Hand-over after the visit to the inspection integrator.

They check alloy and shape of parts in racks and on machines, and today a technician carries the instruments round. They want a self-driving base with its control cabinet, a lifting column and a six-axis arm that holds a plate of sensors. They would take 50 a year, at a works cost of about €48,000 each.

**Work.** The arm carries 10 kg at its flange, sensor plate included. With the flange facing down, it reaches at least 1,150 mm from the arm's standing axis. The column lifts the arm by at least 750 mm within 15 s. While parked, the robot returns to a point within 0.2 mm. It stands free, with the arm out to any side; nothing may be fixed to the floor.

**Travel.** 1 m/s with the arm drawn in, over worn concrete with ridges and dips of 10 mm. The base is at most 600 mm wide and 1,000 mm long over everything that sticks out, and the folded robot at most 2.2 m high. Their platform lift allows 260 kg.

**Power.** Four hours between charges at an average of 450 W. Their charging points give 48 V.

**Surroundings.** Indoors, among people: a stop button at each end, and the base halts when it touches someone. The arm sees dust and splashes (IP54).

**Must fit.** Tool flange to ISO 9409-1-50-4-M6. The arm must also bolt to their bench pedestals: four M8 on a 170 mm circle, two 8 mm dowels 160 mm apart. Their spectrometer mounts by four M4 on 60 x 36 mm round a 40 mm nose.

**Us.** We are robot builders with a machine shop and a sheet-metal shop. There is no money for dies or injection moulds, and two fitters must finish one robot a week.

**Design reasoning**

**What 10 kg at arm's length asks for**

I take links of 607 and 568 mm and a wrist offset of 125 mm, so the flange reaches 1,300 mm. The load alone puts 10 x 9.81 x 1.3 = 128 N m on the shoulder. With the arm's own weight I estimate 245 N m. That moment sizes the shoulder and the column, and it also tries to tip the robot.

**A column that folds under the arm**

The lift motor stands in the column's foot, so the moving tubes start 489 mm above the floor. The fixed tube ends at 1,036 mm. A moving tube must keep 234 mm inside the next one to hold both rows of guide pads, which leaves about 300 mm of stroke per section under the rims.

- One moving section with 750 mm of stroke would need a column over 400 mm taller. The folded robot would then stand about 2.4 m high.
- Two sections would raise the parked arm by about 60 mm, even with one rim fewer, on a robot that is short of tipping margin.
- Three sections of 290 mm give 870 mm, and the arm's foot parks at 1,133 mm.

Ropes could draw the upper sections up, but they only pull, so a section that sticks could drop later. A bought three-stage telescopic ball screw drives every section both ways. The head rises at 3 x 25 = 75 mm/s. It lifts about 60 kg, or 590 N, where the drive gives 2,200 N. That is 165 W from a 200 W motor.

The tubes are 6063 extrusions with 5 mm walls. Steel in the same sections would add 31 kg and use up the mass allowance. Extrusions vary, so the 36 acetal pads are threaded M24 x 1 and screwed out until the play is gone. With the pad rows 204 mm apart, 250 N m puts about 1,200 N on one side pad, or 3.3 MPa.

**Keeping the drive wheels on a bad floor**

Two driven wheels at mid-length let the base turn on the spot, and four castors hold it up. If the drive wheels were fixed to the chassis, a 10 mm dip would leave one hanging. So each drive wheel shares a rocker with a front castor, and a spring presses the wheel down. The spring gives 27 mm x 14.9 N/mm = 402 N. Its lever is 110 mm against the wheel's 180 mm, which makes 246 N at the tyre. The rocker swings 4° each way, about 12.5 mm at the wheel. A stronger spring would start to lift the far castors with the arm out.

Each gearmotor gives 22 N m on an 80 mm radius, or 275 N. At 860°/s the 160 mm wheel runs at 1.2 m/s.

**Six joints from three cartridges**

At 1,300 mm, one arcminute of backlash is already 0.38 mm, so ordinary planetary gears are out. I use hollow strain wave sets with an 18-bit encoder on the output side; one count is 0.03 mm at full reach. Each joint is a bench-built cartridge of reducer, frameless motor, crossed roller bearing and brake, with a drive board mounted behind it. Three sizes serve six joints, which keeps cost and spares down.

| Joint | Needed, N m | Rated / peak | Reducer, average | Motor x ratio, before losses |
|---|---|---|---|---|
| J2 | 245 (estimate) | 260 / 333 | 281 | 348 |
| J3 | 108 (estimate) | 112 / 157 | 140 | 150 |
| J4 | 19, load centred on the flange | 24 / 54 | 39 | 42 |

J1 turns about the vertical and carries no weight in torque; it shares J2's cartridge. J5 and J6 share J4's.

**Castings without dies**

The arm's foot, housings, upper arm and elbow are hollow and curved. Milling them from solid wastes most of the metal, and dies are ruled out at 50 a year. Sand casting in A356 needs seven patterns for nine castings, and machining is kept to the mating faces and the holes. The upper arm has a wall of about 5 mm. At its 112 mm waist, J2's peak of 333 N m gives 8 MPa, so stress doesn't set the wall.

Links slide over the output flanges and are held by radial countersunk screws, which pressed silicone bands cover. The forearm is a turned 6061 tube, bonded and dowelled at both ends.

**Sheet, plate and a few printed pieces**

The chassis is laser-cut S235, welded. The column bolts through the cabinet floor into an 8 mm deck, so no arm load passes through the skins. The skins are 1.5 mm steel, rolled at the corners. The base shells are vacuum-formed ABS over a simple tool. Caps, rims and hose clamps are sintered in PA12, which needs no tooling.

The tool plate is milled from 10 mm aluminium, with a 42 mm hole for the spectrometer's nose.

**Power, stops and leads**

Two 48 V, 25 Ah packs hold 2,400 Wh; at 450 W that is 5.3 hours. They ride on drawers low in the base. Stop buttons, bumper strips and the scanners' field outputs go to one safety relay. It stops the drives at once and cuts their supply 1 s later, and the brakes close.

Power and bus run through the joints' centre tubes. A cable carrier hangs in a U beside the column and follows the lift. The instruments' leads run in a hose outside the arm, because the centre tubes are too narrow for them. This hose limits J1 and the wrist to about half a turn each way.

**Building one a week, and getting back in**

One fitter builds the base and column while the other builds cartridges. Chassis, rockers, drawers and shells come first, then the cabinet frame and the column drive. The tubes go on from the innermost outwards. Equipment, covers and skins follow, then the arm from its foot upwards. The caps close once the strands are plugged in; hose clamps, tool and hose go on last. In service, a key reaches the rear and left guide pads through holes in the outer tubes. The batteries slide out once shell and end panel are off.

**Check against the brief**

- Payload 10 kg: not shown yet. It needs J3 and J4 on their brakes for holds in the heaviest poses, and J2 and J3 have under a tenth to spare on estimated torques. Before release the arm's parts must be weighed and these torques worked out again; then the arm is to be tested. By estimate a load centred on the flange stays within the ratings, but J3 has only 4 N m to spare. With the sensor plate pointing outward and the load made up to 10 kg, J4 would hold about 28 N m and J3 about 117 N m. Both are over their ratings and under their peaks, so moves in such poses must be brief. J2 gains the same 9 N m and comes to 254 N m, against its rating of 260 N m. Whenever the arm stops in such a pose, the arm controller must close the brakes of J3 and J4, a rule that the model doesn't have yet; the brakes hold 0.5 x 100 = 50 N m at J4 and 1.6 x 120 = 192 N m at J3.
- Reach of 1,150 mm: met, 1,300 mm.
- Lift of 750 mm in 15 s: met, 870 mm in 11.6 s.
- Return within 0.2 mm: to be tested.
- Standing free: not met, because it isn't yet safe among people. With 10 kg at full stretch, I put the centre of mass about 113 mm to the side. A castor trailing inward stands at 158 mm, so 45 mm remain. Fast swings would use that up: at full stretch with the column up, J1 must slow to about 70°/s with the sensor plate alone, and further with 10 kg. The arm controller times each move to keep to this, which is to be tested. With the load made up to 10 kg the robot weighs about 234 kg, so 234 x 9.81 x 0.045 / (1.3 - 0.158) = 90 N down at the flange would tip it, or less with a ridge under one castor. Before release it needs feet that fold out well beyond the castors while it is parked, and the controller must keep the arm in until they bear on the floor. How far the feet must reach, where they hinge on the chassis, what drives and locks them and how each one reports that it bears have still to be worked out. The model doesn't yet have these feet or this hold on the arm.
- Speed of 1 m/s: met by the drive, 1.2 m/s, but over 0.3 m/s only with the column down and the arm in.
- Floor: to be tested. The rocker has the travel for 10 mm. On a twisted floor one castor may still stand clear. How far the robot then rocks, and whether the drive can start with a 75 mm castor against a 10 mm ridge, must be worked out before release.
- Base: met without the feet, 533 x 894 mm over bumpers and stop buttons; folded, the feet must stay within 600 x 1,000 mm. The arm and its hose can overhang it.
- Folded height up to 2.2 m: met, about 1,970 mm.
- Mass up to 260 kg: 228 kg by estimate, without the feet; to be weighed with them.
- Four hours at 450 W: met on capacity; the average draw is to be tested. 48 V charging: to be tested at their charging points; the socket and its fuse are provided.
- Stop buttons at both ends: met. Halting on contact: to be tested.
- IP54: to be tested. Lip seals, gaskets and bands are provided.
- Tool flange, pedestal pattern and spectrometer mount: met, with four M6 on a 50 mm circle round a 31.5 mm recess; four 9 mm holes for M8 on a 170 mm circle and holes for two 8 mm dowels 160 mm apart; and four 4.5 mm holes for M4 on 60 x 36 mm round the nose.
- Works cost: not costed. Shared cartridges, sand castings, formed shells and laser-cut sheet serve it. Parts and labour have still to be priced against the €48,000.
- One robot a week from two fitters: not shown; the hours for each stage of the build have to be added up.

design.py (build123d, millimetres) builds the pieces and their assembly, and ends with product, the parts list, where each made piece names the folder of its shop programs. Its other words: bodies: what moves as one, the first standing still; joins: how the copies of a body hold; joints: a tree, each at 0 in the pose drawn; stops: copies that meet at the end of a range; couples: gears, screws, belts and cables; rolls: how it runs on the floor; springs: their two ends; cables: drawn only; order: each copy with the way it comes from, and how far; show: about six seconds of the product at work; along: threaded on before the wire is fixed; yearly: how many are made in a year; spec: the ratings, loads, sizes and flows of such a product; drives: what moves each axis; tools: tool points with their payload. Part 1 of 5:

FILE: design.py
"""Mobile manipulator: wheeled base, control cabinet, four-section lifting column, six-axis arm and sensor plate."""

import functools
import math
from contextlib import contextmanager
from types import SimpleNamespace

from build123d import *


# ---------------------------------------------------------------- threads and screws
PITCH = {3: 0.5, 4: 0.7, 5: 0.8, 6: 1, 8: 1.25, 10: 1.5}
CLEAR = {3: 3.4, 4: 4.5, 5: 5.5, 6: 6.6, 8: 9, 10: 11}
CAP_HEAD = {3: (5.5, 2.5), 4: (7, 3), 5: (8.5, 4), 6: (10, 5), 8: (13, 6), 10: (16, 8)}  # ISO 4762: head, key
BUTTON_HEAD = {3: (5.7, 1.65), 4: (7.6, 2.2), 5: (9.5, 2.75), 6: (10.5, 3.3)}  # ISO 7380: head, height
HEX_HEAD = {8: (13, 5.3)}  # ISO 4017: flats, height
SMALL_KEY = {3: 2, 4: 2.5, 5: 3, 6: 4, 8: 5, 10: 6}  # ISO 7380 and ISO 10642
NUT = {4: (7, 3.2)}  # ISO 4032: flats, height
NYLON_NUT = {4: (7, 3.2, 5), 8: (13, 6.8, 9.2)}  # ISO 10511: flats, height of the hexagon, height
WELD_NUT, WELD_NUT_HOLE = (8, 14, 6.5), 10.5  # DIN 929: thread, flats, height; the hole that its collar centres in
CLINCH_NUT = {4: (5.4, 7.9), 5: (6.4, 8.7)}  # shank, body
SUNK_HEAD, SUNK = 2.24, 0.25  # ISO 10642 head over thread; how far it lies under the face
FORMED_HOLE = 2.5  # for a thread-forming screw of 3 in nylon
PILOT_PLAY, SPIGOT_PLAY, PRESS, BOND, WIDE_BOND = 0.04, 0.1, 0.02, 0.06, 0.2  # on the diameter
EDGE_BREAK = 0.3  # on the cut edges that a hand meets

# ---------------------------------------------------------------- castor and fan, as their makers give them
SWIVEL_CASTOR_PLATE_D = 75  # wheel diameter
SWIVEL_CASTOR_PLATE_W = 32  # tread width
SWIVEL_CASTOR_PLATE_H = 100  # total height, floor to plate top
SWIVEL_CASTOR_PLATE_PL = 77  # plate length
SWIVEL_CASTOR_PLATE_PW = 67  # plate width
SWIVEL_CASTOR_PLATE_PT = 4  # plate thickness
SWIVEL_CASTOR_PLATE_HX = 61.5  # bolt holes apart, along the plate's length
SWIVEL_CASTOR_PLATE_HY = 51.5  # bolt holes apart, along its width
SWIVEL_CASTOR_PLATE_HOLE = 8.2  # bolt hole
SWIVEL_CASTOR_PLATE_OFF = 30  # axle behind the swivel axis
SWIVEL_CASTOR_PLATE_HUB = 36  # hub length, between the fork's legs
SWIVEL_CASTOR_PLATE_AXLE = 10  # riveted axle
SWIVEL_CASTOR_PLATE_T = 3.5  # fork sheet thickness
SWIVEL_CASTOR_PLATE_RACE = 56  # diameter of the swivel bearing
SWIVEL_CASTOR_PLATE_RH = 9  # height of the swivel bearing
FAN_S = 120  # side of the square frame
FAN_T = 25  # depth of the frame
FAN_P = 105  # pitch of the four screw holes
FAN_HOLE = 4.3  # screw hole
FAN_FL = 4  # thickness of each of the two flanges
FAN_BORE = 115.6  # air duct's inner diameter
FAN_HUB = 42  # rotor hub's diameter
FAN_BLADES = 7  # blades
FAN_ARMS = 4  # struts that hold the motor
FAN_ARM = 3.4  # depth of the struts
FAN_WIRE = 1.5  # lead's outer diameter

# ---------------------------------------------------------------- base
BASE_H, SKIRT_Z, SHELL_T, SHELL_DRAFT = 240, 50, 3, 3
SHELL_HALF, NOSE_Y, NOSE_R, SHELL_CORNER_R, SHELL_EDGE_R, SHELL_SEAM = 263, 435, 750, 150, 12, 0.5
NOSE_Z, RAMP_FOOT_Y, RAMP_TOP_Y, RAMP_R = 181.5, 332, 272, 25
HUMP_Z, HUMP_Y, HUMP_FOOT_W, HUMP_TOP_W = 203, 409, 150, 72
WINDOW_W, WINDOW_H, WINDOW_Z = 216, 47, 112
LENS_ANGLE, LENS_L, LENS_H, LENS_Z, LENS_SKEW = 43, 104, 19, 98, 14
BUMPER_H, BUMPER_T, BUMPER_PLATE, BUMPER_SCREWS = 34, 3.5, (42, 13, 1.5), 29
OPENING_X, OPENING_Y = 170, 256
DECK_W, DECK_L, DECK_T = 480, 530, 8
DECK_Z = BASE_H - DECK_T
FRAME_T, PAN_Z, WEB_X, WEB_FLANGE, WEB_TOP_Y, WEB_END_Y, WEB_END_Z = 5, 28, 138, 35, 250, 330, 150
BULKHEAD_Y = 205
SHELF_T, SHELF_W, SHELF_Y, SHELF_WINDOW = 6, 460, 360, (190, 115)
CASTOR_H, CASTOR_HOLES = SWIVEL_CASTOR_PLATE_H, (SWIVEL_CASTOR_PLATE_HX, SWIVEL_CASTOR_PLATE_HY)
CASTOR_X, CASTOR_Y = 188, 290
SHELF_Z = CASTOR_H + SHELF_T
WHEEL_D, WHEEL_W, WHEEL_X, HUB_D, HUB_WEB, HUB_PCD, HUB_PILOT, HUB_SHOULDER = 160, 50, 185, 130, 10, 40, 25, 3
AXLE_Z = WHEEL_D / 2
GEARMOTOR_D, GEARMOTOR_L, GEARMOTOR_FLANGE, GEARMOTOR_PCD = 64, 150, (88, 6), 77
# Each rocker is a bogie: the drive wheel at one end, a front castor at the other. A spring keeps the drive wheel down over steps of 15, even where its castor leaves the floor.
# The pivot lies so far forward that in a hard stop the tyres slip before the rear castors lift.
ROCKER_T, ROCKER_ARM, ROCKER_SWING, ROCKER_NOSE = 19.8, 180, 4, 325
PIVOT_D, PIVOT_STUB, PIVOT_BUSH, PIVOT_WASHER = 20, 16, (26, 20, 32, 3), (10.5, 30, 2.5)  # the bush: outside, length, flange and its thickness; ISO 7093
PAD_D, PAD_T, PAD_STUD = 30, 4.9, 12  # the pads on which a rocker slides along its web
ROCKER_PADS = [(-264, 52), (-ROCKER_ARM, 75), (-90, -26), (85, -12)]  # from the wheel's axis
ROCKER_X = WEB_X + PAD_T + 0.1 + ROCKER_T / 2
PIVOT_L = PAD_T + ROCKER_T + PIVOT_BUSH[3] + 0.2
SPRING_WIRE, SPRING_D, SPRING_COILS, SPRING_FREE, SPRING_L = 3.8, 26, 13, 103, 76  # the rocker's spring: wire, outside, active coils, free and fitted length
SPRING_Y, SPRING_BED, SPRING_BED_W = -70, 12, 44  # the notch in the rocker that it stands in, from the wheel's axis
SPRING_FLANGE, SPRING_SPIGOT, SPRING_STUD = 3, (18, 6), (6, 8)  # of its seat and cap
SPRING_SCREW, SPRING_DRAW, SPRING_CAP_BORE = (8, 45), 24, 8.2  # screwed home, it holds the cap so far under the lug; backed off, the spring is slack on the hanging rocker
SPRING_LUG, SPRING_TAB, TAB_PLAY = (30, 36, 8), (FRAME_T + 4, 20), 0.5
SPRING_Z = AXLE_Z + SPRING_BED + SPRING_FLANGE
SPRING_LUG_Z = SPRING_Z + SPRING_L + SPRING_FLANGE + SPRING_DRAW
SPRING_CAP_DEEP = SPRING_SCREW[1] - SPRING_LUG[2] - SPRING_DRAW
CASTOR_SEAT, CASTOR_SEAT_SCREWS = (85, 89, 12), (-11, 11, 41)  # the plate between rocker and castor
DRAWER_W, DRAWER_T, DRAWER_Y, DRAWER_SCREWS = 192, 6, (45, 342), [(side * x, -y) for x, y in ((88, 221), (60, 334)) for side in (-1, 1)]
DRAWER_Z = SHELF_Z + DRAWER_T
BATTERY, BATTERY_Y, BATTERY_HOLES = (160, 160, 112), 125, (176, 100)
DRIVER, NAVIGATOR, BOX_Y, BOX_HOLES = (150, 100, 45), (150, 100, 60), 272, (166, 70)
FACE_Y, FACE_W, FACE_T, FACE_LOW, TAB_W, TAB_Y = 416, 228, 2.5, 78, 42, 434
POST_X, POST_Y, POST_L = 104, 350, 50
FACE_TOP = SHELF_Z + POST_L + FACE_T
BUTTON_Z, BUTTON_HOLE, BASE_STOP_X, BASE_BUTTONS_X = 110, 22.3, -78, (-37, 4, 45, 86)
SCANNER, SCANNER_Y, SCANNER_HOLES = (50, 50, 70), 377, 40
DECK_SCREWS = [(sx * (WEB_X - 22), y) for sx in (-1, 1) for y in (-215, -70, 70, 215)]
SHELL_SCREW = (212, 110)
WASHER, CLAMP_WASHER = (6.4, 18, 1.6), (4.3, 9, 0.8)  # ISO 7093 and ISO 7089
CABLE_BUSH, PANEL_BUSH, EDGING_T, LAMP_LEADS = (16, 20), (32, 36), 1.5, (235, 180)

# ---------------------------------------------------------------- cabinet
CABINET_W, CABINET_L, CABINET_H, CABINET_R, SKIN_T, SEAM_X, SEAM = 515, 840, 720, 90, 1.5, 133, 1.5
TOP_Z = BASE_H + CABINET_H
SKIN_LOW, SKIN_HIGH = BASE_H + 0.5, TOP_Z - SKIN_T
SKIN_SCREW_X, SKIN_SCREW_Z = 8, (BASE_H + 26, TOP_Z - 24)
FAN_Z = TOP_Z - 96
GUARD_WIRE = 1.6  # of the guard inside each fan
GRILLE_R, GRILLE_W, GRILLE_BRIDGE = (22, 32, 42, 52), 4, 7
LOW_HOLES_X, LOW_HOLES_Z, LOW_HOLES_P, LOW_HOLES_D = 66, BASE_H + 67, 40, 6
PLATE_T, UPRIGHT, TOP_RING, CROSSBAR = 4, (40, 10), 28, 50
FLOOR_Z, FRAME_TOP_Z = BASE_H + PLATE_T, SKIN_HIGH - PLATE_T
FLOOR_SCREWS = [(sx * 220, sy * 235) for sx in (-1, 1) for sy in (-1, 1)]
DUCT_AT, DUCT = (0, -215), (160, 70)  # the cable way through deck and floor
COVER_SCREWS = [(SEAM_X, CABINET_L / 2 - 12), (240, 282), (SEAM_X, 12)]  # in each quarter
ODD_COVER_SCREW = (-8, 47)  # in front of the column
TOP_STOP_AT, TOP_BUTTONS = (184, -300), [(x, -310) for x in (22, 62, 102)]
TOP_PORTS = [(182, y) for y in (-230, -165, -100)]
SLOT_X, SLOT_Y = -226, (150, 262)
PANEL_W, PANEL_T, PANEL_Y, PANEL_FLANGE, PANEL_SCREWS_X = 440, 2.5, -22, 36, (-180, 0, 180)
PANEL_WAYS, PANEL_VENTS = [(0, 630), (140, 630)], [(-140, 630), (140, 850)]
CONTROLLER, CONTROLLER_Z, CONTROLLER_HOLES = (345, 300, 145), 460, (361, 260)
COMPUTER, COMPUTER_AT, COMPUTER_HOLES = (240, 110, 80), (-60, 850), (256, 80)
RAIL_L, RAIL_Z, RAIL_SCREWS_X = 420, 705, (-200, 200)  # EN 60715 rail, 35 x 7.5
RAIL_UNITS = {"Fuse terminal": (-190, 12, 80, 60), "Main breaker": (-165, 36, 82, 70), "Contactor": (-122, 45, 80, 85), "Safety relay": (-30, 45, 100, 112), "Converter": (26, 65, 120, 112),
              "Terminal block": (86, 50, 60, 48), "Network switch": (128, 30, 110, 85), "Lift driver": (168, 46, 120, 100)}  # x, width, height, depth
CHAIN_X, CHAIN_Y, CHAIN_W, CHAIN_H, CHAIN_R, CHAIN_PITCH = -202, 178, 32, 20, 48, 30  # the cable carrier hangs in a U, from its bracket down into the cabinet and up to the head
CHAIN_FIXED_Z, CHAIN_MOVING_Z, CHAIN_MOVING_X = 1145, 1062, CHAIN_X + 2 * CHAIN_R
CHAIN_ROOM, CHAIN_END, CHAIN_SCREWS, CHAIN_LINKS, CHAIN_BEND_Z = (24, 15), (38, 25), 31, 11, 685  # the bend rises by half the stroke
CARRIER_FOOT, CARRIER_TOP_W, CARRIER_SCREWS = (153, 253), 50, [(-239, y) for y in (200, 240)]
HANGER_W, HANGER_Z = 56, 1083

# ---------------------------------------------------------------- lifting column
COLUMN_Y, TUBE_WALL, STAGE_TRAVEL = 170, 5, 290
TUBES = [(180, 130, FLOOR_Z + 12, 1036), (160, 110, 489, 1052), (140, 90, 508, 1068), (120, 70, 527, 1109)]  # width, depth, bottom, top
TUBE_GROOVES = (-26, -9, 9, 26)
RIM_T, RIM_SKIRT, RIM_PLAY = 7, 12, 0.4
OVERTRAVEL, LIMIT_Y, LIMIT_D, LIMIT_L, LIMIT_GAP = 3, 32, 12, 45, 2  # the switches answer so far before the second section's stops, and the upper sections have so much to spare
GUIDE_D, GUIDE_PITCH, GUIDE_L, GUIDE_KEY, GUIDE_INSET, GUIDE_STAGGER, GUIDE_ROWS, KEY_HOLE = 24, 1, 9.5, 6, 19, 13, (18, 222), 8  # the threaded guide pads
STAGE_PLATE_T, PLATE_PLAY = 16, 0.1  # plates, plugs and the head's socket are milled to suit each lot of extrusion, for this play
PLATES_Z, PLATE_SCREWS_X = [*(tube[2] for tube in TUBES[:3]), 570], [(47, 65), (18,), (18,), (47,)]
COLUMN_FOOT, COLUMN_BOLTS, PLUG_H = (206, 176, 12), [(x, sy * 77) for sy in (-1, 1) for x in (-90, -30, 30, 90)], 18
DRIVE_PLATE, DRIVE_Z, POST_D, POST_AT, BUFFER_X = (150, 100, 20), 434, 16, (60, 38), 60
POST_Z, DRIVE_TOP = TUBES[0][2] + PLUG_H, DRIVE_Z + DRIVE_PLATE[2]
LIFT_MOTOR, LIFT_FLANGE, LIFT_PCD, LIFT_PILOT = (58, 186), (60, 14), 70, (50, 3)
SCREW_BEARING, SCREW_BEARING_PCD, SCREW_BEARING_Z, SCREW_LOCK, SCREW_WAY = (12, 55, 25), 42, DRIVE_TOP - 4, (22, 8), 30  # flanged angular contact pair and its M12 x 1 nut
SCREW_END, KEY = (10, DRIVE_Z - 22, SCREW_BEARING_Z - 10), (3, 3, 16)  # diameter, from, to; DIN 6885
# Three ball screws lie one in the other and are splined together. Each nut carries its section and the bearing of the next screw, so every section is driven both ways.
BALL_SCREWS, BALL_SCREW_LEAD, SCREW_NECK, SCREW_COLLAR = [(16, 0), (28, 19), (40, 31)], 5, 13, 18  # diameter and bore
BALL_NUTS, NUT_FLANGE_T, NUT_SCREW_SUNK = [(28, 48, 40, 38, 45), (42, 78, 56, 66, 30), (54, 90, 56, 74, 20)], 10, 5.5  # body, flange, flats, bolt circle, angle of the bolts
NUT_FLANGES_Z, NUT_TOPS = [PLATES_Z[1] + STAGE_PLATE_T, PLATES_Z[2] + STAGE_PLATE_T, PLATES_Z[3] - NUT_FLANGE_T], [565, 620, 670]
NUT_PILOTS = [BALL_NUTS[0][0], BALL_NUTS[0][1] + 2, BALL_NUTS[2][0]]
HEAD, HEAD_Z, HEAD_SCREW_X, HEAD_SCREW_Z, HEAD_SIDE_Y, HEAD_BOLTS = (130, 80, 35), 1086, 35, 1097, 16, (44, 40)
HEAD_DOWEL, HEAD_DOWELS_APART = (10, 20), 84
ADAPTER_S, ADAPTER_FLAT, ADAPTER_T = 188, 84, 12
ADAPTER_Z = HEAD_Z + HEAD[2]
HOSE_D, HOSE_X, BRACKET_T, BRACKET_W, BRACKET_Z = 32, -117, 3, 56, 1115
RISERS, TIES_Z = [(10, (CHAIN_X - 4.5, 250)), (11, (CHAIN_X + 6, 250))], (985, 1030)  # the leads of arm and tool, tied to the bracket where they rise to the carrier
TIE_W, TIE_T, TIE_SLOT = 4.8, 1.3, (3, 6)

# ---------------------------------------------------------------- arm
SHOULDER_H, UPPER_ARM, FOREARM, WRIST_OFFSET, FLANGE_REACH = 177, 607, 568, 191, 108
POSE_BASE, POSE_LEAN, POSE_DROP, POSE_ROLL = 22, 10, 52, 1  # J1; upper arm back from upright; forearm below level; J5
ARM_Z = ADAPTER_Z + ADAPTER_T
GAP, CAP_SLANT, CAP_WALL, CAP_GAP, BAND_T, CAP_DISC_T = 1, 25, 2.5, 1.3, 1.5, 1
GASKET_T, LIP_GRIP, BAND_GRIP, TRIM_GRIP = 2, 0.4, 1.2, 0.6  # the foam is squeezed by 35 %; bands and trim rings are so much under their seats, between two shoulders
DISC_T, SEAL_W, SEAL_H, SPLINE_SEAT, COVER_T, COVER_PILOT, BOARD_T = 3, 4, 4, 3, 5.5, 1.5, 2
NIP, SLIP = 0.15, 0.03  # both seats are so much shorter than the crossed roller bearing, whose width may be 0.12 under; play of a sliding seat
FLANGE_RING, FLANGE_ROOT, FLANGE_THREAD = 13, 0.7, 10  # the output flange's ring: its width, the bevel where it leaves the hub, the depth of its threads
DOWEL_ROOM = 0.3  # the dowels tie the flexspline to the output flange, and pass the clamp disc with so much play
RING_T, READER_H, READER_ANGLE, LEAD_ANGLE, LEAD_HOLE, BOARD_NOTCH, STEADY_L = 4, 11, 24, 120, 6, (16, 8), 8
TUBE_PLUGS, TUBE_PLUG_R, PLUG_AXIS, SIGNAL_PLUGS_Y, TOOL_PORT = (240, 60), 12, 2.4, 12.5, (-17, 0)  # where leads meet the boards


def joint_size(**sizes):
    """One size of arm joint. Stations along its axis count from the seam into the housing; the branch points along +x."""
    j = SimpleNamespace(**sizes)
    j.socket = j.band + 2
    j.ring_z = j.clamp_m + 0.5
    j.roller_z = j.ring_z + j.ring_t
    j.collar_z = j.roller_z + j.flange_t
    j.disc_z = j.roller_z + j.roller[2]
    j.boss_z = j.disc_z + DISC_T
    j.spline_z = j.boss_z + j.cup
    j.nose_z = j.spline_z - j.clip[1] - j.clip[2]
    j.wall_z = j.spline_z + j.spline[1]
    j.ball_z = j.wall_z + 2.5
    j.floor_z = j.ball_z + j.ball[2]
    j.stack_z = j.floor_z + 1 + j.coil
    j.rear_ball_z = j.stack_z + j.stack + 3
    j.cover_z = j.stack_z + j.stack + j.coil + 2.5
    j.brake_z = j.cover_z + COVER_T
    j.encoder_z = j.brake_z + j.brake[1]
    j.board_z = j.brake_z + j.posts[0]
    j.post_z = j.board_z + BOARD_T + j.posts[1]
    j.tube_end = j.encoder_z + 2 * RING_T + 2.5
    j.shaft_end = j.encoder_z + 1 + RING_T
    j.post_pcd, j.brake_pcd, j.reader_r = j.stator + 6, j.brake[0] - 8, j.encoder / 2 + 5
    j.notch_r, j.plug_r = j.stator / 2 + 9, j.stator / 2 - 1
    return j


# Outside: seam, belly and cap-end diameters, branch
# seam_play: so little that the radial screws draw a rim down on its spigot, and friction carries the load.
# boss_screws: count, thread, length and circle of the flexspline's screws, class 10.9.
# clip, DIN 471: groove diameter, width and edge, then the ring's thickness, back and lugs. wave: the washer's bore, sheet, working height and newtons. amps: rated and peak.
LARGE = joint_size(name="Large", d=150, belly=156, end=140, length=189, branch_z=85, branch_l=105, branch_d=148, blend=7, split=142, cap_r=9, cap_disc=106, hump=0, band=12,
                   wall=5, collar=15, spigot=122, seam_play=0.06, radial=(24, 4, 20), clamp_n=12, clamp_m=4, clamp_l=16, clamp_pcd=135, ring_t=4, flange_t=4, flange_d=143, case_d=126, case_bore=111, case_web=6, land=94,
                   roller=(80, 120, 16), size=32, pitch_d=81.28, spline=(110, 14), spline_screws=(12, 5, 30, 100), cup=24, boss=(52, 26, 7), boss_screws=(8, 8, 25, 40),
                   dowels=(4, 4, 18), ring_screws=(12, 4, 12, 70), ball=(30, 42, 7), nose=28, shaft_bore=22, tube=(20, 16), stator=85, stack=26, coil=5.5, air=63, rotor_bore=51, rim=2.2, foot_t=15,
                   brake=(76, 16, 16), encoder=44, posts=(30, 25), board=104, flat=1, clip=(26.6, 1.6, 2.1, 1.5, 3.2, 4.7), wave=(35, 0.5, 2, 75),
                   ratio=120, reducer_nm=281, motor_nm=2.9, amps=(13, 17), rated=260, peak=333, speed=120, brake_nm=3.2,
                   grams=dict(spline=445, cup=178, wave=240, roller=700, stator=625, rotor=240, ball=26, brake=420))
MEDIUM = joint_size(name="Medium", d=116, belly=119, end=110, length=145, branch_z=65, branch_l=78, branch_d=114, blend=5, split=107, cap_r=7, cap_disc=88, hump=2, band=10,
                    wall=4.5, collar=12, spigot=92, seam_play=0.04, radial=(24, 3, 16), clamp_n=12, clamp_m=3, clamp_l=12, clamp_pcd=103, ring_t=3.5, flange_t=3, flange_d=109, case_d=95, case_bore=84, case_web=4, land=70,
                    roller=(60, 90, 13), size=25, pitch_d=63.5, spline=(85, 10), spline_screws=(12, 4, 20, 75), cup=21, boss=(40, 20, 5), boss_screws=(8, 6, 18, 30),
                    dowels=(4, 3, 16), ring_screws=(12, 3, 10, 52), ball=(25, 37, 7), nose=23, shaft_bore=18, tube=(16, 13), stator=70, stack=18, coil=5, air=51, rotor_bore=40, rim=2, foot_t=14,
                    brake=(62, 12, 12), encoder=38, posts=(25, 10), board=96, flat=0.8, clip=(22, 1.3, 1.5, 1.2, 2.9, 4.3), wave=(30.5, 0.4, 1.8, 60),
                    ratio=120, reducer_nm=140, motor_nm=1.25, amps=(8.5, 12), rated=112, peak=157, speed=180, brake_nm=1.6,
                    grams=dict(spline=210, cup=84, wave=115, roller=300, stator=300, rotor=112, ball=22, brake=210))
SMALL = joint_size(name="Small", d=88, belly=93, end=85, length=158, branch_z=62, branch_l=62, branch_d=86, blend=5, split=101, cap_r=4, cap_disc=68, hump=0, band=9,
                   wall=4, collar=12, spigot=68, seam_play=0.04, radial=(20, 3, 16), clamp_n=8, clamp_m=3, clamp_l=12, clamp_pcd=77, ring_t=3, flange_t=3, flange_d=83, case_d=70, case_bore=60.5, case_web=4, land=50,
                   roller=(40, 65, 10), size=17, pitch_d=43.18, spline=(60, 6.5), spline_screws=(8, 3, 16, 54), cup=21, boss=(29, 15, 4), boss_screws=(6, 4, 16, 22),
                   dowels=(3, 3, 14), ring_screws=None, ball=(17, 26, 5), nose=16, shaft_bore=13, tube=(12, 10), stator=50, stack=14, coil=4, air=35, rotor_bore=26, rim=1.6, foot_t=12,
                   brake=(48, 12, 12), encoder=28, posts=(25, 35), board=78, flat=0.5, clip=(15.2, 1.1, 1.2, 1, 2.2, 3.7), wave=(21.4, 0.3, 1.4, 40),
                   ratio=100, reducer_nm=39, motor_nm=0.42, amps=(2.5, 6), rated=24, peak=54, speed=180, brake_nm=0.5,
                   grams=dict(spline=75, cup=30, wave=42, roller=160, stator=114, rotor=49, ball=8, brake=120))
FOOT_D, FOOT_FLANGE, FOOT_PCD, FOOT_BORE, SCALLOP_D = 188, 16, 170, 132, 20
FOOT_DOWEL, FOOT_DOWELS_APART, FOOT_DOWEL_DEEP = (8, 16), 160, 9
FOOT_H = SHOULDER_H - LARGE.branch_z - GAP
FOOT_FLARE = [(90, FOOT_FLANGE + 2), (83, 32), (77, 52), (74, FOOT_H - LARGE.band)]
SOCKET_Z, SOCKET_Y, SOCKET_BOSS, SOCKET_SEAT, SOCKET_THREAD = 34, 91, 46, 30, 20
UPPER_L = UPPER_ARM - LARGE.branch_l - MEDIUM.branch_l
UPPER_ROWS, UPPER_END = [(73, 0), (70.5, 38), (64.5, 90), (58.5, 165), (56.4, 230), (56, 270)], [(56, 300), (57, UPPER_L)]  # radius, station
FOREARM_OFFSET = WRIST_OFFSET - SMALL.branch_z - SMALL.branch_l - GAP
ELBOW_Z = LARGE.branch_l + GAP + LARGE.branch_z - MEDIUM.branch_z - GAP - FOREARM_OFFSET
ELBOW_ROWS, ELBOW_END, ELBOW_EDGE_R, ELBOW_BRANCH, ELBOW_ROOT_D = [(57, MEDIUM.band), (60, 60), (58, 130)], 135, 16, 65, 106
FORE_L = FOREARM - ELBOW_BRANCH - SMALL.branch_l
FORE_D, FORE_WAIST, FORE_WAIST_Z, FORE_BORE, FORE_SPIGOT, FORE_LAP, TRIM_W = 86, 76, (185, 265), 68, 76, 24, 3
FORE_DOWEL, FORE_DOWEL_Z = (4, 12), 14  # at each end of the forearm: it sets J4 parallel to J3, and pins the bond
TOOL_FLANGE_L = FLANGE_REACH - SMALL.branch_z - GAP
ISO_BOSS, ISO_BOSS_H, ISO_PCD, ISO_RECESS, ISO_RECESS_H, ISO_DOWEL = 63, 4, 50, 31.5, 5, 6  # ISO 9409-1-50-4-M6
ISO_DOWEL_HOLE = ISO_DOWEL + 0.01  # H7; the dowel belongs to the tool, and is pressed into its plate
TOOL_FLOOR, TOOL_ROOM, TOOL_SOCKET_Z, TOOL_BOARD, TOOL_BOARD_PCD, TOOL_BOARD_TURN, TOOL_POST = 14, 62, 17, 56, 46, 110, 8
UPPER_CLAMP, FORE_CLAMP = (112, 22, 285, 50), (FORE_WAIST, 14, 197, 0)  # bore, width, station, slant of the hose
CLAMP_T, CLAMP_SLIT, CLAMP_LUG, HOLDER, HOLDER_AXIS, HOLDER_SCREW_X = 4, 1, (14, 7), (44, 26), 27, 7
CLAMP_BAND, CLAMP_GROOVE = (9, 0.8), 1

# ---------------------------------------------------------------- tool, from the middle of the flange's face
PLATE_TIP, PLATE_HEEL, PLATE_W, PLATE_BACK, TOOL_T = -412, 34, 80, 62, 10
TOOL_PILOT, TOOL_PILOT_BORE, TOOL_PILOT_H = ISO_RECESS - SLIP, 22, 4  # the ring that centres the plate in the flange's recess
TOOL_HOSE_AT, NOSE_AT, NOSE_D, PROBE_HOLES = (-119, 4), (-366, 22), 40, (60, 36)
SPACER, SPACER_AT, SPACER_SCREWS_X, SPACER_SCREWS_Y = (64, 54, 12), (-380, -47), (-24, 24), (-29, -60)
CAMERA, CAMERA_AT = (118, 54, 62), (-386, -49)
SENSOR_PLATE, SENSOR_PLATE_AT, SENSOR_X, SENSOR_HOLES, SENSOR_H, SENSOR_PLATE_SCREWS = (62, 44, 5), (-386, 62), -11, 30, 15.5, [(22, -14), (22, 2)]
HUB, HUB_AT, HUB_HOLES = (98, 44, 17), (-208, 6), 110
SADDLES_X, SADDLE_Y = (-252, -172), -32
COUPLER, COUPLER_AT = (24, 14, 41), (-290, -24, 41)

UP, DOWN = (Align.CENTER, Align.CENTER, Align.MIN), (Align.CENTER, Align.CENTER, Align.MAX)
X, Y, Z = Vector(1, 0, 0), Vector(0, 1, 0), Vector(0, 0, 1)
CUT = Mode.SUBTRACT
SOCKETS, SOCKET_DEEP = {}, 6  # on the bought units, as the wiring places them


# ================================================================ features that many pieces share
def corners(points):
    """A closed outline (r, z) in which a third number breaks that corner by so much."""
    out = []
    for before, here, after in zip(points[-1:] + points[:-1], points, points[1:] + points[:1]):
        if len(here) == 2:
            out.append(tuple(here))
            continue
        for other in (before, after):
            far = math.dist(here[:2], other[:2])
            out.append(tuple(a + (b - a) * here[2] / far for a, b in zip(here[:2], other[:2])))
    return out


def section(points):
    """The half section of a round piece, to revolve about Z."""
    return Face(Wire.make_polygon([(r, 0, z) for r, z in corners(points)]))


def curved_section(curve, rest):
    """A half section whose first part is a smooth curve."""
    line = [curve[-1], *corners([curve[-1], *rest, curve[0]])[1:]]
    return Face(Wire([Edge.make_spline([Vector(r, 0, z) for r, z in curve]), *(Edge.make_line((a[0], 0, a[1]), (b[0], 0, b[1])) for a, b in zip(line, line[1:]))]))


def blended(face, *points, r=4):
    """Rounds the corners of a half section at these points."""
    return face.fillet_2d(r, [v for v in face.vertices() if any(math.dist((v.X, v.Z), p) < 0.01 for p in points)])


def annulus(bore, outside, low, high, edge=0.0):
    broken = (edge,) if edge else ()
    return section([(bore / 2, low), (outside / 2, low, *broken), (outside / 2, high, *broken), (bore / 2, high)])


def facing(origin, normal, x_dir=None):
    """A place whose z is the normal."""
    return Location(Plane(origin=origin, x_dir=x_dir, z_dir=normal) if x_dir else Plane(origin=origin, z_dir=normal))


def circle_of(pcd, count, z=0.0, start=0.0, way=1):
    """Places on a bolt circle, facing +z or -z."""
    return [Rot(0, 0, start + 360 * k / count) * facing((pcd / 2, 0, z), (0, 0, way), (1, 0, 0)) for k in range(count)]


def round_about(d, count, z):
    """Places evenly round a cylinder, facing outward."""
    return [Rot(0, 0, 360 * (k + 0.5) / count) * facing((d / 2, 0, z), (1, 0, 0), (0, 0, 1)) for k in range(count)]


def grid_of(size, z=0.0, way=1, at=(0, 0)):
    return [facing((at[0] + sx * size[0] / 2, at[1] + sy * size[1] / 2, z), (0, 0, way), (1, 0, 0)) for sx in (-1, 1) for sy in (-1, 1)]


def sink(places, steps):
    """Cuts one stepped hole (radius, depth) at each place."""
    tool = Solid.revolve(section([(0, 0.2), (steps[0][0], 0.2), *((r, -deep) for r, deep in steps), (0, -steps[-1][1])]), 360, Axis.Z)
    with Locations(*places):
        add(tool, mode=CUT)


def drilled(places, d, deep):
    sink(places, [(d / 2, deep)])


def tapped(places, m, deep):
    """Blind threads, with the tap drill two pitches deeper."""
    core = (m - PITCH[m]) / 2
    sink(places, [(m / 2, deep), (core, deep), (core, deep + 2 * PITCH[m])])


def countersunk(places, m, deep):
    top = SUNK_HEAD * m / 2 + SUNK + 0.2
    sink(places, [(top, -0.2 + 1e-3), (CLEAR[m] / 2, top - 0.2 - CLEAR[m] / 2), (CLEAR[m] / 2, deep)])


def counterbored(places, m, head, deep):
    r = (CAP_HEAD[m][0] + 1) / 2
    sink(places, [(r, head), (CLEAR[m] / 2, head), (CLEAR[m] / 2, deep)])


def cut_sockets(name):
    """A keyed socket for each lead that is plugged into a bought unit."""
    for at, d in SOCKETS[name].values():
        with Locations(at):
            Cylinder(d / 2 + 3, SOCKET_DEEP + 3, align=DOWN)
            Cylinder(d / 2 + 2, SOCKET_DEEP, align=DOWN, mode=CUT)
        with Locations(at * Pos(d / 2 + 2, 0, 0)):
            Box(2, 1.5, SOCKET_DEEP, align=DOWN)


def bent_strip(points, t, inner_r):
    """The section of a bent sheet: its middle line through the points, with round bends."""
    with BuildSketch() as strip:
        with BuildLine():
            FilletPolyline(*points, radius=inner_r + t / 2)
        trace(line_width=t)
    return strip.sketch


# ================================================================ standard parts
def make_screw(standard, m, length):
    with BuildPart() as screw:
        shank = [(0, -length), (m / 2, -length, 0.1 * m)]
        if standard == "ISO4762":
            (head, key), top = CAP_HEAD[m], m
            revolve(section([*shank, (m / 2, 0), (head / 2, 0), (head / 2, top, 0.1 * m), (0, top)]), Axis.Z)
        elif standard == "ISO7380":
            (head, top), key = BUTTON_HEAD[m], SMALL_KEY[m]
            revolve(curved_section([(head / 2, 0.15 * top), (0.39 * head, 0.68 * top), (0.66 * key, top)], [(0, top), *shank, (m / 2, 0), (head / 2, 0)]), Axis.Z)
        else:
            head, key, top = SUNK_HEAD * m, SMALL_KEY[m], 0
            revolve(section([*shank, (m / 2, (m - head) / 2), (head / 2, 0), (0, 0)]), Axis.Z)
        with BuildSketch(Plane.XY.offset(top)):
            RegularPolygon(key / 2, 6, major_radius=False)
        extrude(amount=-0.4 * m, mode=CUT)
    return screw.part


def make_hexagon_screw(m, length):
    flats, top = HEX_HEAD[m]
    with BuildPart() as screw:
        with BuildSketch():
            RegularPolygon(flats / 2, 6, major_radius=False)
        extrude(amount=top)
        revolve(section([(0, -length), (m / 2, -length, 0.1 * m), (m / 2, 0), (0, 0)]), Axis.Z)
    return screw.part


def make_nut(d, flats, height):
    with BuildPart() as nut:
        with BuildSketch():
            RegularPolygon(flats / 2, 6, major_radius=False)
            Circle(d / 2, mode=CUT)
        extrude(amount=height)
    return nut.part


def make_nylon_nut(m):
    flats, hexagon, height = NYLON_NUT[m]
    with BuildPart() as nut:
        add(make_nut(m, flats, hexagon))
        revolve(annulus(m, 0.94 * flats, 1, height, 0.12 * m), Axis.Z)
    return nut.part


def make_clinch_nut(m):
    """z = 0 is the sheet's face."""
    shank, body = CLINCH_NUT[m]
    with BuildPart() as nut:
        revolve(section([(m / 2, -0.9), (shank / 2, -0.9), (shank / 2, 0), (body / 2, 0), (body / 2, 2), (m / 2, 2)]), Axis.Z)
    return nut.part


def make_weld_nut():
    """z = 0 is the plate's face."""
    with BuildPart() as nut:
        add(make_nut(*WELD_NUT))
        revolve(annulus(WELD_NUT[0], WELD_NUT_HOLE - 0.1, -0.9, 0), Axis.Z)
    return nut.part


def make_bonded_nut():
    """An M5 nut on a round base."""
    with BuildPart() as nut:
        add(make_nut(5, 8, 5.5))
        revolve(annulus(5, 23, 0, 1.2), Axis.Z)
    return nut.part


def make_standoff(m, flats, length, stud):
    with BuildPart() as post:
        with BuildSketch():
            RegularPolygon(flats / 2, 6, major_radius=False)
        extrude(amount=length)
        Cylinder(m / 2, stud, align=DOWN)
        drilled([Pos(0, 0, length)], m, min(2.5 * m, length - 1))
    return post.part


def make_sleeve(bore, outside, length):
    """A bush, a washer or a dowel (no bore)."""
    with BuildPart() as sleeve:
        revolve(annulus(bore, outside, 0, length, min(0.3, length / 8)), Axis.Z)
    return sleeve.part


def make_ball_ring(size, outer):
    """One ring of a ball bearing; the outer one with the balls and their shields."""
    bore, outside, width = size
    split = bore + 0.32 * (outside - bore)
    track = lambda r: [(r, 0.3 * width), (r - 0.1 * width, width / 2), (r, 0.7 * width)]
    with BuildPart() as ring:
        if outer:
            lip = (outside - 0.3 * (outside - bore)) / 2
            revolve(section([(split / 2 + 0.05, 0.4), (lip, 0.4), (lip, 0), (outside / 2, 0, 0.3), (outside / 2, width, 0.3), (lip, width), (lip, width - 0.4), (split / 2 + 0.05, width - 0.4),
                             *reversed(track(split / 2 + 0.05))]), Axis.Z)
        else:
            revolve(section([(bore / 2, 0, 0.3), (split / 2, 0), *track(split / 2), (split / 2, width), (bore / 2, width, 0.3)]), Axis.Z)
    return ring.part


def make_swivel_castor_plate_plate():
    with BuildPart() as plate:
        with Locations((0, 0, -SWIVEL_CASTOR_PLATE_PT / 2)):
            Box(SWIVEL_CASTOR_PLATE_PW, SWIVEL_CASTOR_PLATE_PL, SWIVEL_CASTOR_PLATE_PT)
        fillet(plate.edges().filter_by(Axis.Z), 1.5 * SWIVEL_CASTOR_PLATE_PT)
        with GridLocations(SWIVEL_CASTOR_PLATE_HY, SWIVEL_CASTOR_PLATE_HX, 2, 2):
            Hole(SWIVEL_CASTOR_PLATE_HOLE / 2)
        with Locations((0, 0, -SWIVEL_CASTOR_PLATE_PT)):  # upper ball race
            Cone(0.36 * SWIVEL_CASTOR_PLATE_RACE, 0.46 * SWIVEL_CASTOR_PLATE_RACE, 0.45 * SWIVEL_CASTOR_PLATE_RH, rotation=(180, 0, 0), align=(Align.CENTER, Align.CENTER, Align.MIN))
        floor = SWIVEL_CASTOR_PLATE_PT + SWIVEL_CASTOR_PLATE_RH + SWIVEL_CASTOR_PLATE_T
        Cylinder(SWIVEL_CASTOR_PLATE_AXLE / 2 + 1, floor + 0.4, align=DOWN)  # king pin, riveted under the fork
        with Locations((0, 0, -floor - 0.2)):
            Cone(0.8 * SWIVEL_CASTOR_PLATE_AXLE + 1, 0.6 * SWIVEL_CASTOR_PLATE_AXLE, 0.3 * SWIVEL_CASTOR_PLATE_AXLE, rotation=(180, 0, 0), align=(Align.CENTER, Align.CENTER, Align.MIN))
        Cylinder(0.8 * SWIVEL_CASTOR_PLATE_AXLE, SWIVEL_CASTOR_PLATE_PT, mode=Mode.SUBTRACT)  # the pin's head lies sunk in the plate
    return plate.part


def make_swivel_castor_plate_fork():
    top, axle = -SWIVEL_CASTOR_PLATE_PT - SWIVEL_CASTOR_PLATE_RH, SWIVEL_CASTOR_PLATE_D / 2 - SWIVEL_CASTOR_PLATE_H
    with BuildPart() as fork:
        with BuildSketch(Plane.YZ):  # bent sheet: a crown and two legs
            with Locations((0, top - SWIVEL_CASTOR_PLATE_H)):
                RectangleRounded(SWIVEL_CASTOR_PLATE_HUB + 2 * SWIVEL_CASTOR_PLATE_T, 2 * SWIVEL_CASTOR_PLATE_H, 2.5 * SWIVEL_CASTOR_PLATE_T)
                RectangleRounded(SWIVEL_CASTOR_PLATE_HUB, 2 * SWIVEL_CASTOR_PLATE_H - 2 * SWIVEL_CASTOR_PLATE_T, 1.5 * SWIVEL_CASTOR_PLATE_T, mode=Mode.SUBTRACT)
        extrude(amount=2 * SWIVEL_CASTOR_PLATE_D, both=True)
        with BuildSketch(Plane.XZ):  # outline from the side
            with Locations((-SWIVEL_CASTOR_PLATE_OFF, axle)):
                Circle(1.3 * SWIVEL_CASTOR_PLATE_AXLE)
            with Locations((0, top - SWIVEL_CASTOR_PLATE_RH / 2)):
                Rectangle(SWIVEL_CASTOR_PLATE_RACE, SWIVEL_CASTOR_PLATE_RH)
            make_hull()
        extrude(amount=SWIVEL_CASTOR_PLATE_D, both=True, mode=Mode.INTERSECT)
        with Locations((0, 0, top)):  # lower ball race
            Cone(SWIVEL_CASTOR_PLATE_RACE / 2, 0.46 * SWIVEL_CASTOR_PLATE_RACE, 0.5 * SWIVEL_CASTOR_PLATE_RH, align=(Align.CENTER, Align.CENTER, Align.MIN))
        with Locations((0, 0, top)):
            Cylinder(SWIVEL_CASTOR_PLATE_AXLE / 2 + 1.1, 3 * SWIVEL_CASTOR_PLATE_RH, mode=Mode.SUBTRACT)
        with Locations(Location((-SWIVEL_CASTOR_PLATE_OFF, 0, axle), (90, 0, 0))):
            Cylinder(SWIVEL_CASTOR_PLATE_AXLE / 2, SWIVEL_CASTOR_PLATE_HUB + 2 * SWIVEL_CASTOR_PLATE_T)
        for side in (-1, 1):  # the rivet's heads
            with BuildSketch(Plane((-SWIVEL_CASTOR_PLATE_OFF, side * (SWIVEL_CASTOR_PLATE_HUB / 2 + SWIVEL_CASTOR_PLATE_T), axle), (1, 0, 0), (0, side, 0))):
                Circle(0.75 * SWIVEL_CASTOR_PLATE_AXLE)
            extrude(amount=0.2 * SWIVEL_CASTOR_PLATE_AXLE)
    return fork.part

def make_swivel_castor_plate_wheel():
    with BuildPart() as wheel:
        with Locations(Location((-SWIVEL_CASTOR_PLATE_OFF, 0, SWIVEL_CASTOR_PLATE_D / 2 - SWIVEL_CASTOR_PLATE_H), (90, 0, 0))):
            Cylinder(SWIVEL_CASTOR_PLATE_D / 2, SWIVEL_CASTOR_PLATE_W)
        fillet(wheel.edges().filter_by(GeomType.CIRCLE), 0.16 * SWIVEL_CASTOR_PLATE_W)
        for side in (-1, 1):
            with Locations(Location((-SWIVEL_CASTOR_PLATE_OFF, side * SWIVEL_CASTOR_PLATE_W / 2, SWIVEL_CASTOR_PLATE_D / 2 - SWIVEL_CASTOR_PLATE_H), (90, 0, 0))):
                Cylinder(0.38 * SWIVEL_CASTOR_PLATE_D, 0.06 * SWIVEL_CASTOR_PLATE_W, mode=Mode.SUBTRACT)  # the rim lies in from the tread
                Cylinder(0.33 * SWIVEL_CASTOR_PLATE_D, 0.6 * SWIVEL_CASTOR_PLATE_W, mode=Mode.SUBTRACT)
        with Locations(Location((-SWIVEL_CASTOR_PLATE_OFF, 0, SWIVEL_CASTOR_PLATE_D / 2 - SWIVEL_CASTOR_PLATE_H), (90, 0, 0))):
            Cylinder(0.9 * SWIVEL_CASTOR_PLATE_AXLE + 2, SWIVEL_CASTOR_PLATE_HUB - 0.4)
            Cylinder(SWIVEL_CASTOR_PLATE_AXLE / 2 + 0.1, 2 * SWIVEL_CASTOR_PLATE_HUB, mode=Mode.SUBTRACT)
    return wheel.part


def make_fan_frame():
    with BuildPart() as frame:
        with BuildSketch(Plane.XY, Plane.XY.offset(FAN_T - FAN_FL)):
            RectangleRounded(FAN_S, FAN_S, (FAN_S - FAN_P) * 0.42)
        extrude(amount=FAN_FL)
        with Locations((0, 0, FAN_T / 2)):
            Cylinder(FAN_S / 2 - 0.2, FAN_T)
            Cylinder(FAN_BORE / 2, FAN_T, mode=Mode.SUBTRACT)
        with Locations((0, 0, FAN_ARM / 2)):
            Cylinder(FAN_HUB / 2, FAN_ARM)  # motor's base, with the circuit board inside
        reach = (FAN_BORE + 1 - FAN_HUB) / 2 + 1
        for k in range(FAN_ARMS):
            with Locations(Location((0, 0, 0), (0, 0, 360 / FAN_ARMS * k - 90)) * Location((FAN_HUB / 2 - 1 + reach / 2, 0, FAN_ARM / 2))):
                Box(reach, 2 * FAN_WIRE + 1.4, FAN_ARM)
        with Locations(*[(x, y, FAN_T / 2) for x in (-FAN_P / 2, FAN_P / 2) for y in (-FAN_P / 2, FAN_P / 2)]):
            Cylinder(FAN_HOLE / 2 + 2, FAN_T)  # closed corners, for through screws
            Cylinder(FAN_HOLE / 2, FAN_T, mode=Mode.SUBTRACT)
        with Locations((0, -FAN_HUB / 2 + 1 - FAN_S / 2, FAN_WIRE / 2)):
            Box(2 * FAN_WIRE + 0.1, FAN_S, FAN_WIRE + 0.1, mode=Mode.SUBTRACT)  # the leads' channel, out through the flange
    return frame.part


def make_fan_rotor():
    low, high = FAN_ARM + 0.4, FAN_T - 0.5
    tall, tip = high - low - 0.8, FAN_BORE / 2 - 0.012 * FAN_S - 0.1
    with BuildPart() as blade:
        for r, lean in ((FAN_HUB / 2 - 0.6, 48), (tip + 2, 28)):
            c, s = math.cos(math.radians(lean)), math.sin(math.radians(lean))
            half = tall / s / 2 * 0.94
            with BuildSketch(Plane((r, 0, (low + high) / 2), (0, c, s), (1, 0, 0))):
                with BuildLine():
                    ThreePointArc((-half, 0), (0, half * 0.14 + 0.5 + FAN_S / 150), (half, 0))
                    ThreePointArc((half, 0), (0, half * 0.14), (-half, 0))
                make_face()
        loft()
        with Locations((0, 0, (low + high) / 2)):
            Cylinder(tip, high - low, mode=Mode.INTERSECT)
    with BuildPart() as rotor:
        with Locations((0, 0, (low + high) / 2)):
            Cylinder(FAN_HUB / 2, high - low)
        fillet(rotor.edges().group_by(Axis.Z)[-1], FAN_HUB * 0.04)
        for k in range(FAN_BLADES):
            add(blade.part.rotate(Axis.Z, 360 / FAN_BLADES * k))
    return rotor.part


def make_fan_leads():
    start, end = -FAN_HUB / 2 + 0.9, -FAN_S / 2 - 12  # the first 12 mm of about 300
    with BuildPart() as leads:
        with Locations(*[Location((x, (start + end) / 2, FAN_WIRE / 2), (90, 0, 0)) for x in (-FAN_WIRE / 2, FAN_WIRE / 2)]):
            Cylinder(FAN_WIRE / 2 - 0.02, start - end)
    return leads.part


def make_fan_guard():
    """Wire rings on four legs; z = 0 is the fan's face."""
    corner, wire = FAN_P / math.sqrt(2), GUARD_WIRE
    with BuildPart() as guard:
        for r in range(10, 60, 8):
            revolve(annulus(2 * r - wire, 2 * r + wire, 4, 4 + wire), Axis.Z)
        with BuildSketch(*[Plane.XZ.rotated((0, 0, angle)) for angle in range(45, 360, 90)]):
            Polygon((9, 2.6), (59, 2.6), (62, 0), (corner - 3, 0), (corner - 3, wire), (62.6, wire), (59.6, 4.2), (9, 4.2), align=None)
        extrude(amount=wire / 2, both=True)
        with Locations(*grid_of((FAN_P, FAN_P))):
            Cylinder(4.2, wire, align=UP)
        drilled(grid_of((FAN_P, FAN_P), wire), CLEAR[4], wire)
    return guard.part


def make_circlip(j):
    """DIN 471, as it sits in its groove."""
    groove, _, _, t, back, lug = j.clip
    inner, gap = groove / 2, 0.9 * lug
    with BuildPart() as ring:
        with BuildSketch():
            with Locations((0, 0.2 * back)):
                Circle(inner + 0.8 * back)
            Rectangle(3 * gap, inner + lug, align=(Align.CENTER, Align.MAX))
            Circle(inner + lug, mode=Mode.INTERSECT)
            Circle(inner, mode=CUT)
            Rectangle(gap, inner + 2 * lug, align=(Align.CENTER, Align.MAX), mode=CUT)
            with Locations(*[(side * gap, -math.sqrt((inner + lug / 2) ** 2 - gap**2)) for side in (-1, 1)]):
                Circle(0.2 * lug, mode=CUT)  # for the pliers
        extrude(amount=t)
    return ring.part


def make_wave_washer(j):
    """Three waves, at their working height, which is half the free one."""
    bore, t, height, _ = j.wave
    rise, turns = (height - t) / 2, [math.radians(10 * k) for k in range(36)]
    rims = [Edge.make_spline([(r * math.cos(a), r * math.sin(a), rise + rise * math.cos(3 * a)) for a in turns], periodic=True) for r in (bore / 2, j.ball[1] / 2 - 0.2)]
    with BuildPart() as washer:
        extrude(Face.make_surface_from_curves(*rims), amount=t, dir=Z)
    return washer.part


# ================================================================ arm: housings and links
def barrel_rows(j, inset=0.0):
    return [(j.d / 2 - inset, 0), (j.belly / 2 - inset, j.branch_z), (j.end / 2 - inset, j.length)]


def cap_plane(j, lift=0.0):
    slant = math.radians(CAP_SLANT)
    return Plane(origin=(0, 0, j.split), x_dir=(math.cos(slant), 0, math.sin(slant)), z_dir=(-math.sin(slant), 0, math.cos(slant))).offset(lift)


def branch_plane(j, reach):
    """Across the branch; the seams of its round faces lie on the side away from the cap."""
    return Plane(origin=(reach, 0, j.branch_z), x_dir=(0, 0, -1), z_dir=(1, 0, 0))


def seam_edges(part, near):
    """The edges in which a branch meets its barrel."""
    return [e for e in part.edges() if e.geom_type == GeomType.BSPLINE and e.bounding_box().size.Y > 1 and e.center().X > near]


@functools.cache
def housing_skin(name):
    """The outside of a T housing before the cap is cut from it."""
    j = {size.name: size for size in (LARGE, MEDIUM, SMALL)}[name]
    with BuildPart() as skin:
        revolve(curved_section(barrel_rows(j), [(0, j.length), (0, 0)]).rotate(Axis.Z, 180), Axis.Z)
        with BuildSketch(branch_plane(j, 0)):
            Circle(j.branch_d / 2)
        extrude(amount=j.branch_l)
        fillet(seam_edges(skin, 1), j.blend)
    return skin.part


@functools.cache
def housing_room(name, stock=0.0):
    """What the sand core leaves free; stock: on the seat."""
    j = {size.name: size for size in (LARGE, MEDIUM, SMALL)}[name]
    back = j.collar_z + j.collar
    rows = [(j.d / 2 - j.wall + 1, back + 5), *barrel_rows(j, j.wall + 0.15 * stock)[1:]]
    seat = [(j.case_d / 2 - stock, -10), *[(j.case_d / 2 - stock, back - stock)] * bool(stock), (j.case_d / 2, back)]
    with BuildPart() as room:
        revolve(blended(curved_section(rows, [(0, j.length), (0, -10), *seat]), rows[0]).rotate(Axis.Z, 180), Axis.Z)
        with BuildSketch(branch_plane(j, 0)):
            Circle(j.spigot / 2 - 4)
        extrude(amount=j.branch_l + FORE_LAP + 10)
    return room.part


def radial_places(j, d):
    """The screws under a seam band, in the frame of a rim: its face on z = 0, the link behind it at -z."""
    return round_about(d, j.radial[0], -j.band / 2)


def cut_socket(j, at):
    """The rim that takes a joint's output flange: socket, band seat and countersunk holes."""
    seat = j.branch_d / 2 - 1
    with Locations(at):
        add(Solid.revolve(section([(0, 1), (j.spigot / 2 + 1.5, 1), (j.spigot / 2, -0.5), (j.spigot / 2, -j.socket), (0, -j.socket)]), 360, Axis.Z), mode=CUT)
        add(Solid.revolve(annulus(2 * seat, j.branch_d + 4, -j.band, 1), 360, Axis.Z), mode=CUT)
    countersunk([at * place for place in radial_places(j, 2 * seat)], j.radial[1], seat - j.spigot / 2 + 1)


def cut_seat(j):
    """The seat of the drive cartridge and the face for the cap."""
    revolve(section([(0, -1), (j.flange_d / 2 + 0.5, -1), (j.flange_d / 2 + 0.5, j.collar_z), (j.case_d / 2, j.collar_z, 0.5), (j.case_d / 2, j.collar_z + 1), (0, j.collar_z + 1)]), Axis.Z, mode=CUT)
    tapped(circle_of(j.clamp_pcd, j.clamp_n, j.collar_z, way=-1), j.clamp_m, j.clamp_l - j.ring_t - j.flange_t + 1.5)
    split(bisect_by=cap_plane(j), keep=Keep.BOTTOM)


def make_housing(j):
    with BuildPart() as housing:
        add(housing_skin(j.name))
        add(housing_room(j.name), mode=CUT)
        cut_seat(j)
        cut_socket(j, Location(branch_plane(j, j.branch_l)))
    return housing.part


def forearm_spigot():
    r = (FORE_SPIGOT - BOND) / 2
    return section([(0, 0), (r, 0), (r, FORE_LAP, 0.5), (0, FORE_LAP)])


def spigot_dowel(plane, side):
    """On a spigot's face, on the forearm's underside; plane: the spigot's shoulder."""
    return facing(plane.origin + X * FORE_DOWEL_Z + Y * side * FORE_SPIGOT / 2, Y * side)


def make_forearm_housing():
    """The housing of J4, whose branch is bonded into the forearm."""
    with BuildPart() as housing:
        add(housing_skin(SMALL.name))
        with Locations(branch_plane(SMALL, SMALL.branch_l)):
            add(Solid.revolve(forearm_spigot(), 360, Axis.Z))
        add(housing_room(SMALL.name), mode=CUT)
        cut_seat(SMALL)
        drilled([spigot_dowel(branch_plane(SMALL, SMALL.branch_l), -1)], FORE_DOWEL[0] - PRESS, 9)
    return housing.part


def make_cap(j):
    disc_z = j.length - CAP_DISC_T
    with BuildPart() as cap:
        for inset, mode in ((-j.hump - 0.2, Mode.ADD), (CAP_WALL, CUT)):
            top = j.length - (CAP_WALL + CAP_DISC_T) * (mode == CUT)
            with BuildPart(mode=mode) as body:
                with Locations((-j.hump * (mode != CUT), 0, 0)):
                    add(Solid.revolve(curved_section(barrel_rows(j, inset), [(0, j.length), (0, 0)]), 360, Axis.Z))
                split(bisect_by=Plane.XY.offset(top), keep=Keep.BOTTOM) if mode == CUT else None
                fillet(body.faces().sort_by(Axis.Z)[-1].edges(), max(j.cap_r - max(inset, 0), 1.5))
        with Locations(*circle_of(j.post_pcd, 3, j.post_z, 60)):
            Cylinder(4.5, disc_z - 1 - j.post_z, align=UP)
        drilled([Pos(0, 0, j.length)], j.cap_disc + 0.6, CAP_DISC_T)
        counterbored(circle_of(j.post_pcd, 3, disc_z, 60), 3, disc_z - j.post_z - 2.5, disc_z - j.post_z + 1)
        split(bisect_by=cap_plane(j, CAP_GAP), keep=Keep.TOP)
    return cap.part


def make_cap_disc(j):
    with BuildPart() as disc:
        Cylinder(j.cap_disc / 2, CAP_DISC_T, align=UP)
    return disc.part


def make_gasket(j):
    """The slanted rim of the housing, laid flat."""
    rims = [min(housing.intersect(cap_plane(j)).faces(), key=lambda f: -f.area).outer_wire() for housing in (housing_skin(j.name), housing_room(j.name))]
    with BuildPart() as gasket:
        extrude(cap_plane(j).to_local_coords(Face(rims[0], [rims[1]])), GASKET_T, dir=Z)
    return gasket.part


def make_band(j):
    with BuildPart() as band:
        revolve(annulus(j.branch_d - 2 - BAND_GRIP, j.branch_d - 2 + 2 * BAND_T, -j.band, 0, 0.4), Axis.Z)
    return band.part


def make_trim_ring():
    with BuildPart() as ring:
        revolve(annulus(FORE_D - 2.6 - TRIM_GRIP, FORE_D + 0.4, 0, TRIM_W, 0.4), Axis.Z)
    return ring.part


def foot_skin():
    with BuildPart() as skin:
        revolve(curved_section(FOOT_FLARE, [(LARGE.branch_d / 2, FOOT_H), (0, FOOT_H), (0, 0), (FOOT_D / 2, 0), (FOOT_D / 2, FOOT_FLANGE)]), Axis.Z)
        with BuildPart():  # the boss for the socket
            with BuildSketch(Plane.XZ.offset(LARGE.spigot / 2 - 4)):
                with Locations((0, SOCKET_Z)):
                    Circle(SOCKET_BOSS / 2)
                with Locations((0, 4)):
                    Polygon((-SOCKET_BOSS / 2 - 3, 0), (SOCKET_BOSS / 2 + 3, 0), (SOCKET_BOSS / 2 - 0.2, SOCKET_Z - 2), (-SOCKET_BOSS / 2 + 0.2, SOCKET_Z - 2), align=None)
            extrude(amount=FOOT_D / 2)
            Cylinder(SOCKET_Y + 2, FOOT_H, align=UP, mode=Mode.INTERSECT)
        fillet([e for e in skin.edges() if e.geom_type in (GeomType.BSPLINE, GeomType.HYPERBOLA) and -SOCKET_Y < e.center().Y < -FOOT_BORE / 2], 3)
    return skin.part


def foot_room_rows():
    r = LARGE.spigot / 2 - 4
    return [(0, -10), (FOOT_BORE / 2, -10), (FOOT_BORE / 2, SOCKET_Z + 16), (r, FOOT_H - LARGE.socket - 6), (r, FOOT_H + 10), (0, FOOT_H + 10)]


def make_foot():
    with BuildPart() as foot:
        add(foot_skin())
        revolve(section(foot_room_rows()), Axis.Z, mode=CUT)
        drilled(circle_of(FOOT_PCD, 4, FOOT_H, 45), SCALLOP_D, FOOT_H - FOOT_FLANGE + 0.5)
        drilled(circle_of(FOOT_PCD, 4, FOOT_FLANGE, 45), CLEAR[8], FOOT_FLANGE)
        sink([facing((0, -SOCKET_Y - 3, SOCKET_Z), -Y)], [(SOCKET_SEAT / 2, 3), (SOCKET_THREAD / 2, 3), (SOCKET_THREAD / 2, SOCKET_Y - FOOT_BORE / 2 + 6)])  # M20 x 1.5
        cut_socket(LARGE, Pos(0, 0, FOOT_H))
        drilled([facing((FOOT_DOWELS_APART / 2, 0, 0), -Z)], FOOT_DOWEL[0] + PRESS, FOOT_DOWEL_DEEP)
        with BuildSketch():
            with Locations((-FOOT_DOWELS_APART / 2, 0)):
                SlotCenterToCenter(2, FOOT_DOWEL[0] + PRESS)  # the second dowel only clocks it
        extrude(amount=FOOT_DOWEL_DEEP, mode=CUT)
    return foot.part


def upper_arm_room():
    low, high = LARGE.spigot / 2 - 12, MEDIUM.spigot / 2 - 12
    rows, end = [(UPPER_ROWS[0][0] - 6.5, 22), *((r - 5, z) for r, z in UPPER_ROWS[2:])], (UPPER_END[-1][0] - 5.5, UPPER_L - 22)
    return blended(curved_section(rows, [end, (high, UPPER_L - 4), (high, UPPER_L + 40), (0, UPPER_L + 40), (0, -40), (low, -40), (low, 4)]), rows[0], end, r=8)


def upper_arm_ends():
    """The straight part of the outline, with the two spigots."""
    low, high = (LARGE.spigot - LARGE.seam_play) / 2, (MEDIUM.spigot - MEDIUM.seam_play) / 2
    start, end = 0.5 - LARGE.socket, UPPER_L + MEDIUM.socket - 0.5
    return [*UPPER_END, (high, UPPER_L), (high, end, 0.5), (0, end), (0, start), (low, start, 0.5), (low, 0)]


def make_upper_arm():
    with BuildPart() as arm:
        revolve(curved_section(UPPER_ROWS, upper_arm_ends()), Axis.Z)
        revolve(upper_arm_room(), Axis.Z, mode=CUT)
        drilled(radial_places(LARGE, LARGE.spigot - LARGE.seam_play), LARGE.radial[1], 13)
        drilled([Pos(0, 0, UPPER_L + MEDIUM.band) * place for place in radial_places(MEDIUM, MEDIUM.spigot - MEDIUM.seam_play)], MEDIUM.radial[1], 13)
    return arm.part


def elbow_barrel(inset=0.0, low=0.0):
    """The elbow's barrel with its crowned end."""
    rows = [(r - inset, z) for r, z in ELBOW_ROWS[:-1]] + [(ELBOW_ROWS[-1][0] - inset, ELBOW_ROWS[-1][1] - inset)]
    neck = [(MEDIUM.spigot / 2 - 4, low), (MEDIUM.spigot / 2 - 4, MEDIUM.socket + 4)] if inset else [(rows[0][0], low)]
    rows[0] = (rows[0][0] + 1, MEDIUM.socket + 12) if inset else rows[0]
    with BuildPart() as barrel:
        with BuildSketch(Plane.XZ.rotated((0, 0, 180))) as half:
            with BuildLine():
                Spline(*rows)
                TangentArc((0, ELBOW_END - inset), rows[-1], tangent=(1, 0))
                Polyline((0, ELBOW_END - inset), (0, low), *neck, rows[0])
            make_face()
            fillet(half.vertices().sort_by_distance((*rows[-1], 0))[0], ELBOW_EDGE_R - inset)
            if inset:
                fillet(half.vertices().sort_by_distance((*rows[0], 0))[0], 5)
        revolve(axis=Axis.Z)
    return barrel.part


def elbow_plane(reach):
    return Plane(origin=(reach, 0, ELBOW_Z), x_dir=(0, 0, -1), z_dir=(1, 0, 0))


def elbow_skin():
    with BuildPart() as skin:
        add(elbow_barrel())
        with Locations(elbow_plane(0)):
            Cone(ELBOW_ROOT_D / 2, FORE_D / 2, ELBOW_BRANCH, align=UP)
        fillet(seam_edges(skin, 1), 4)
    return skin.part
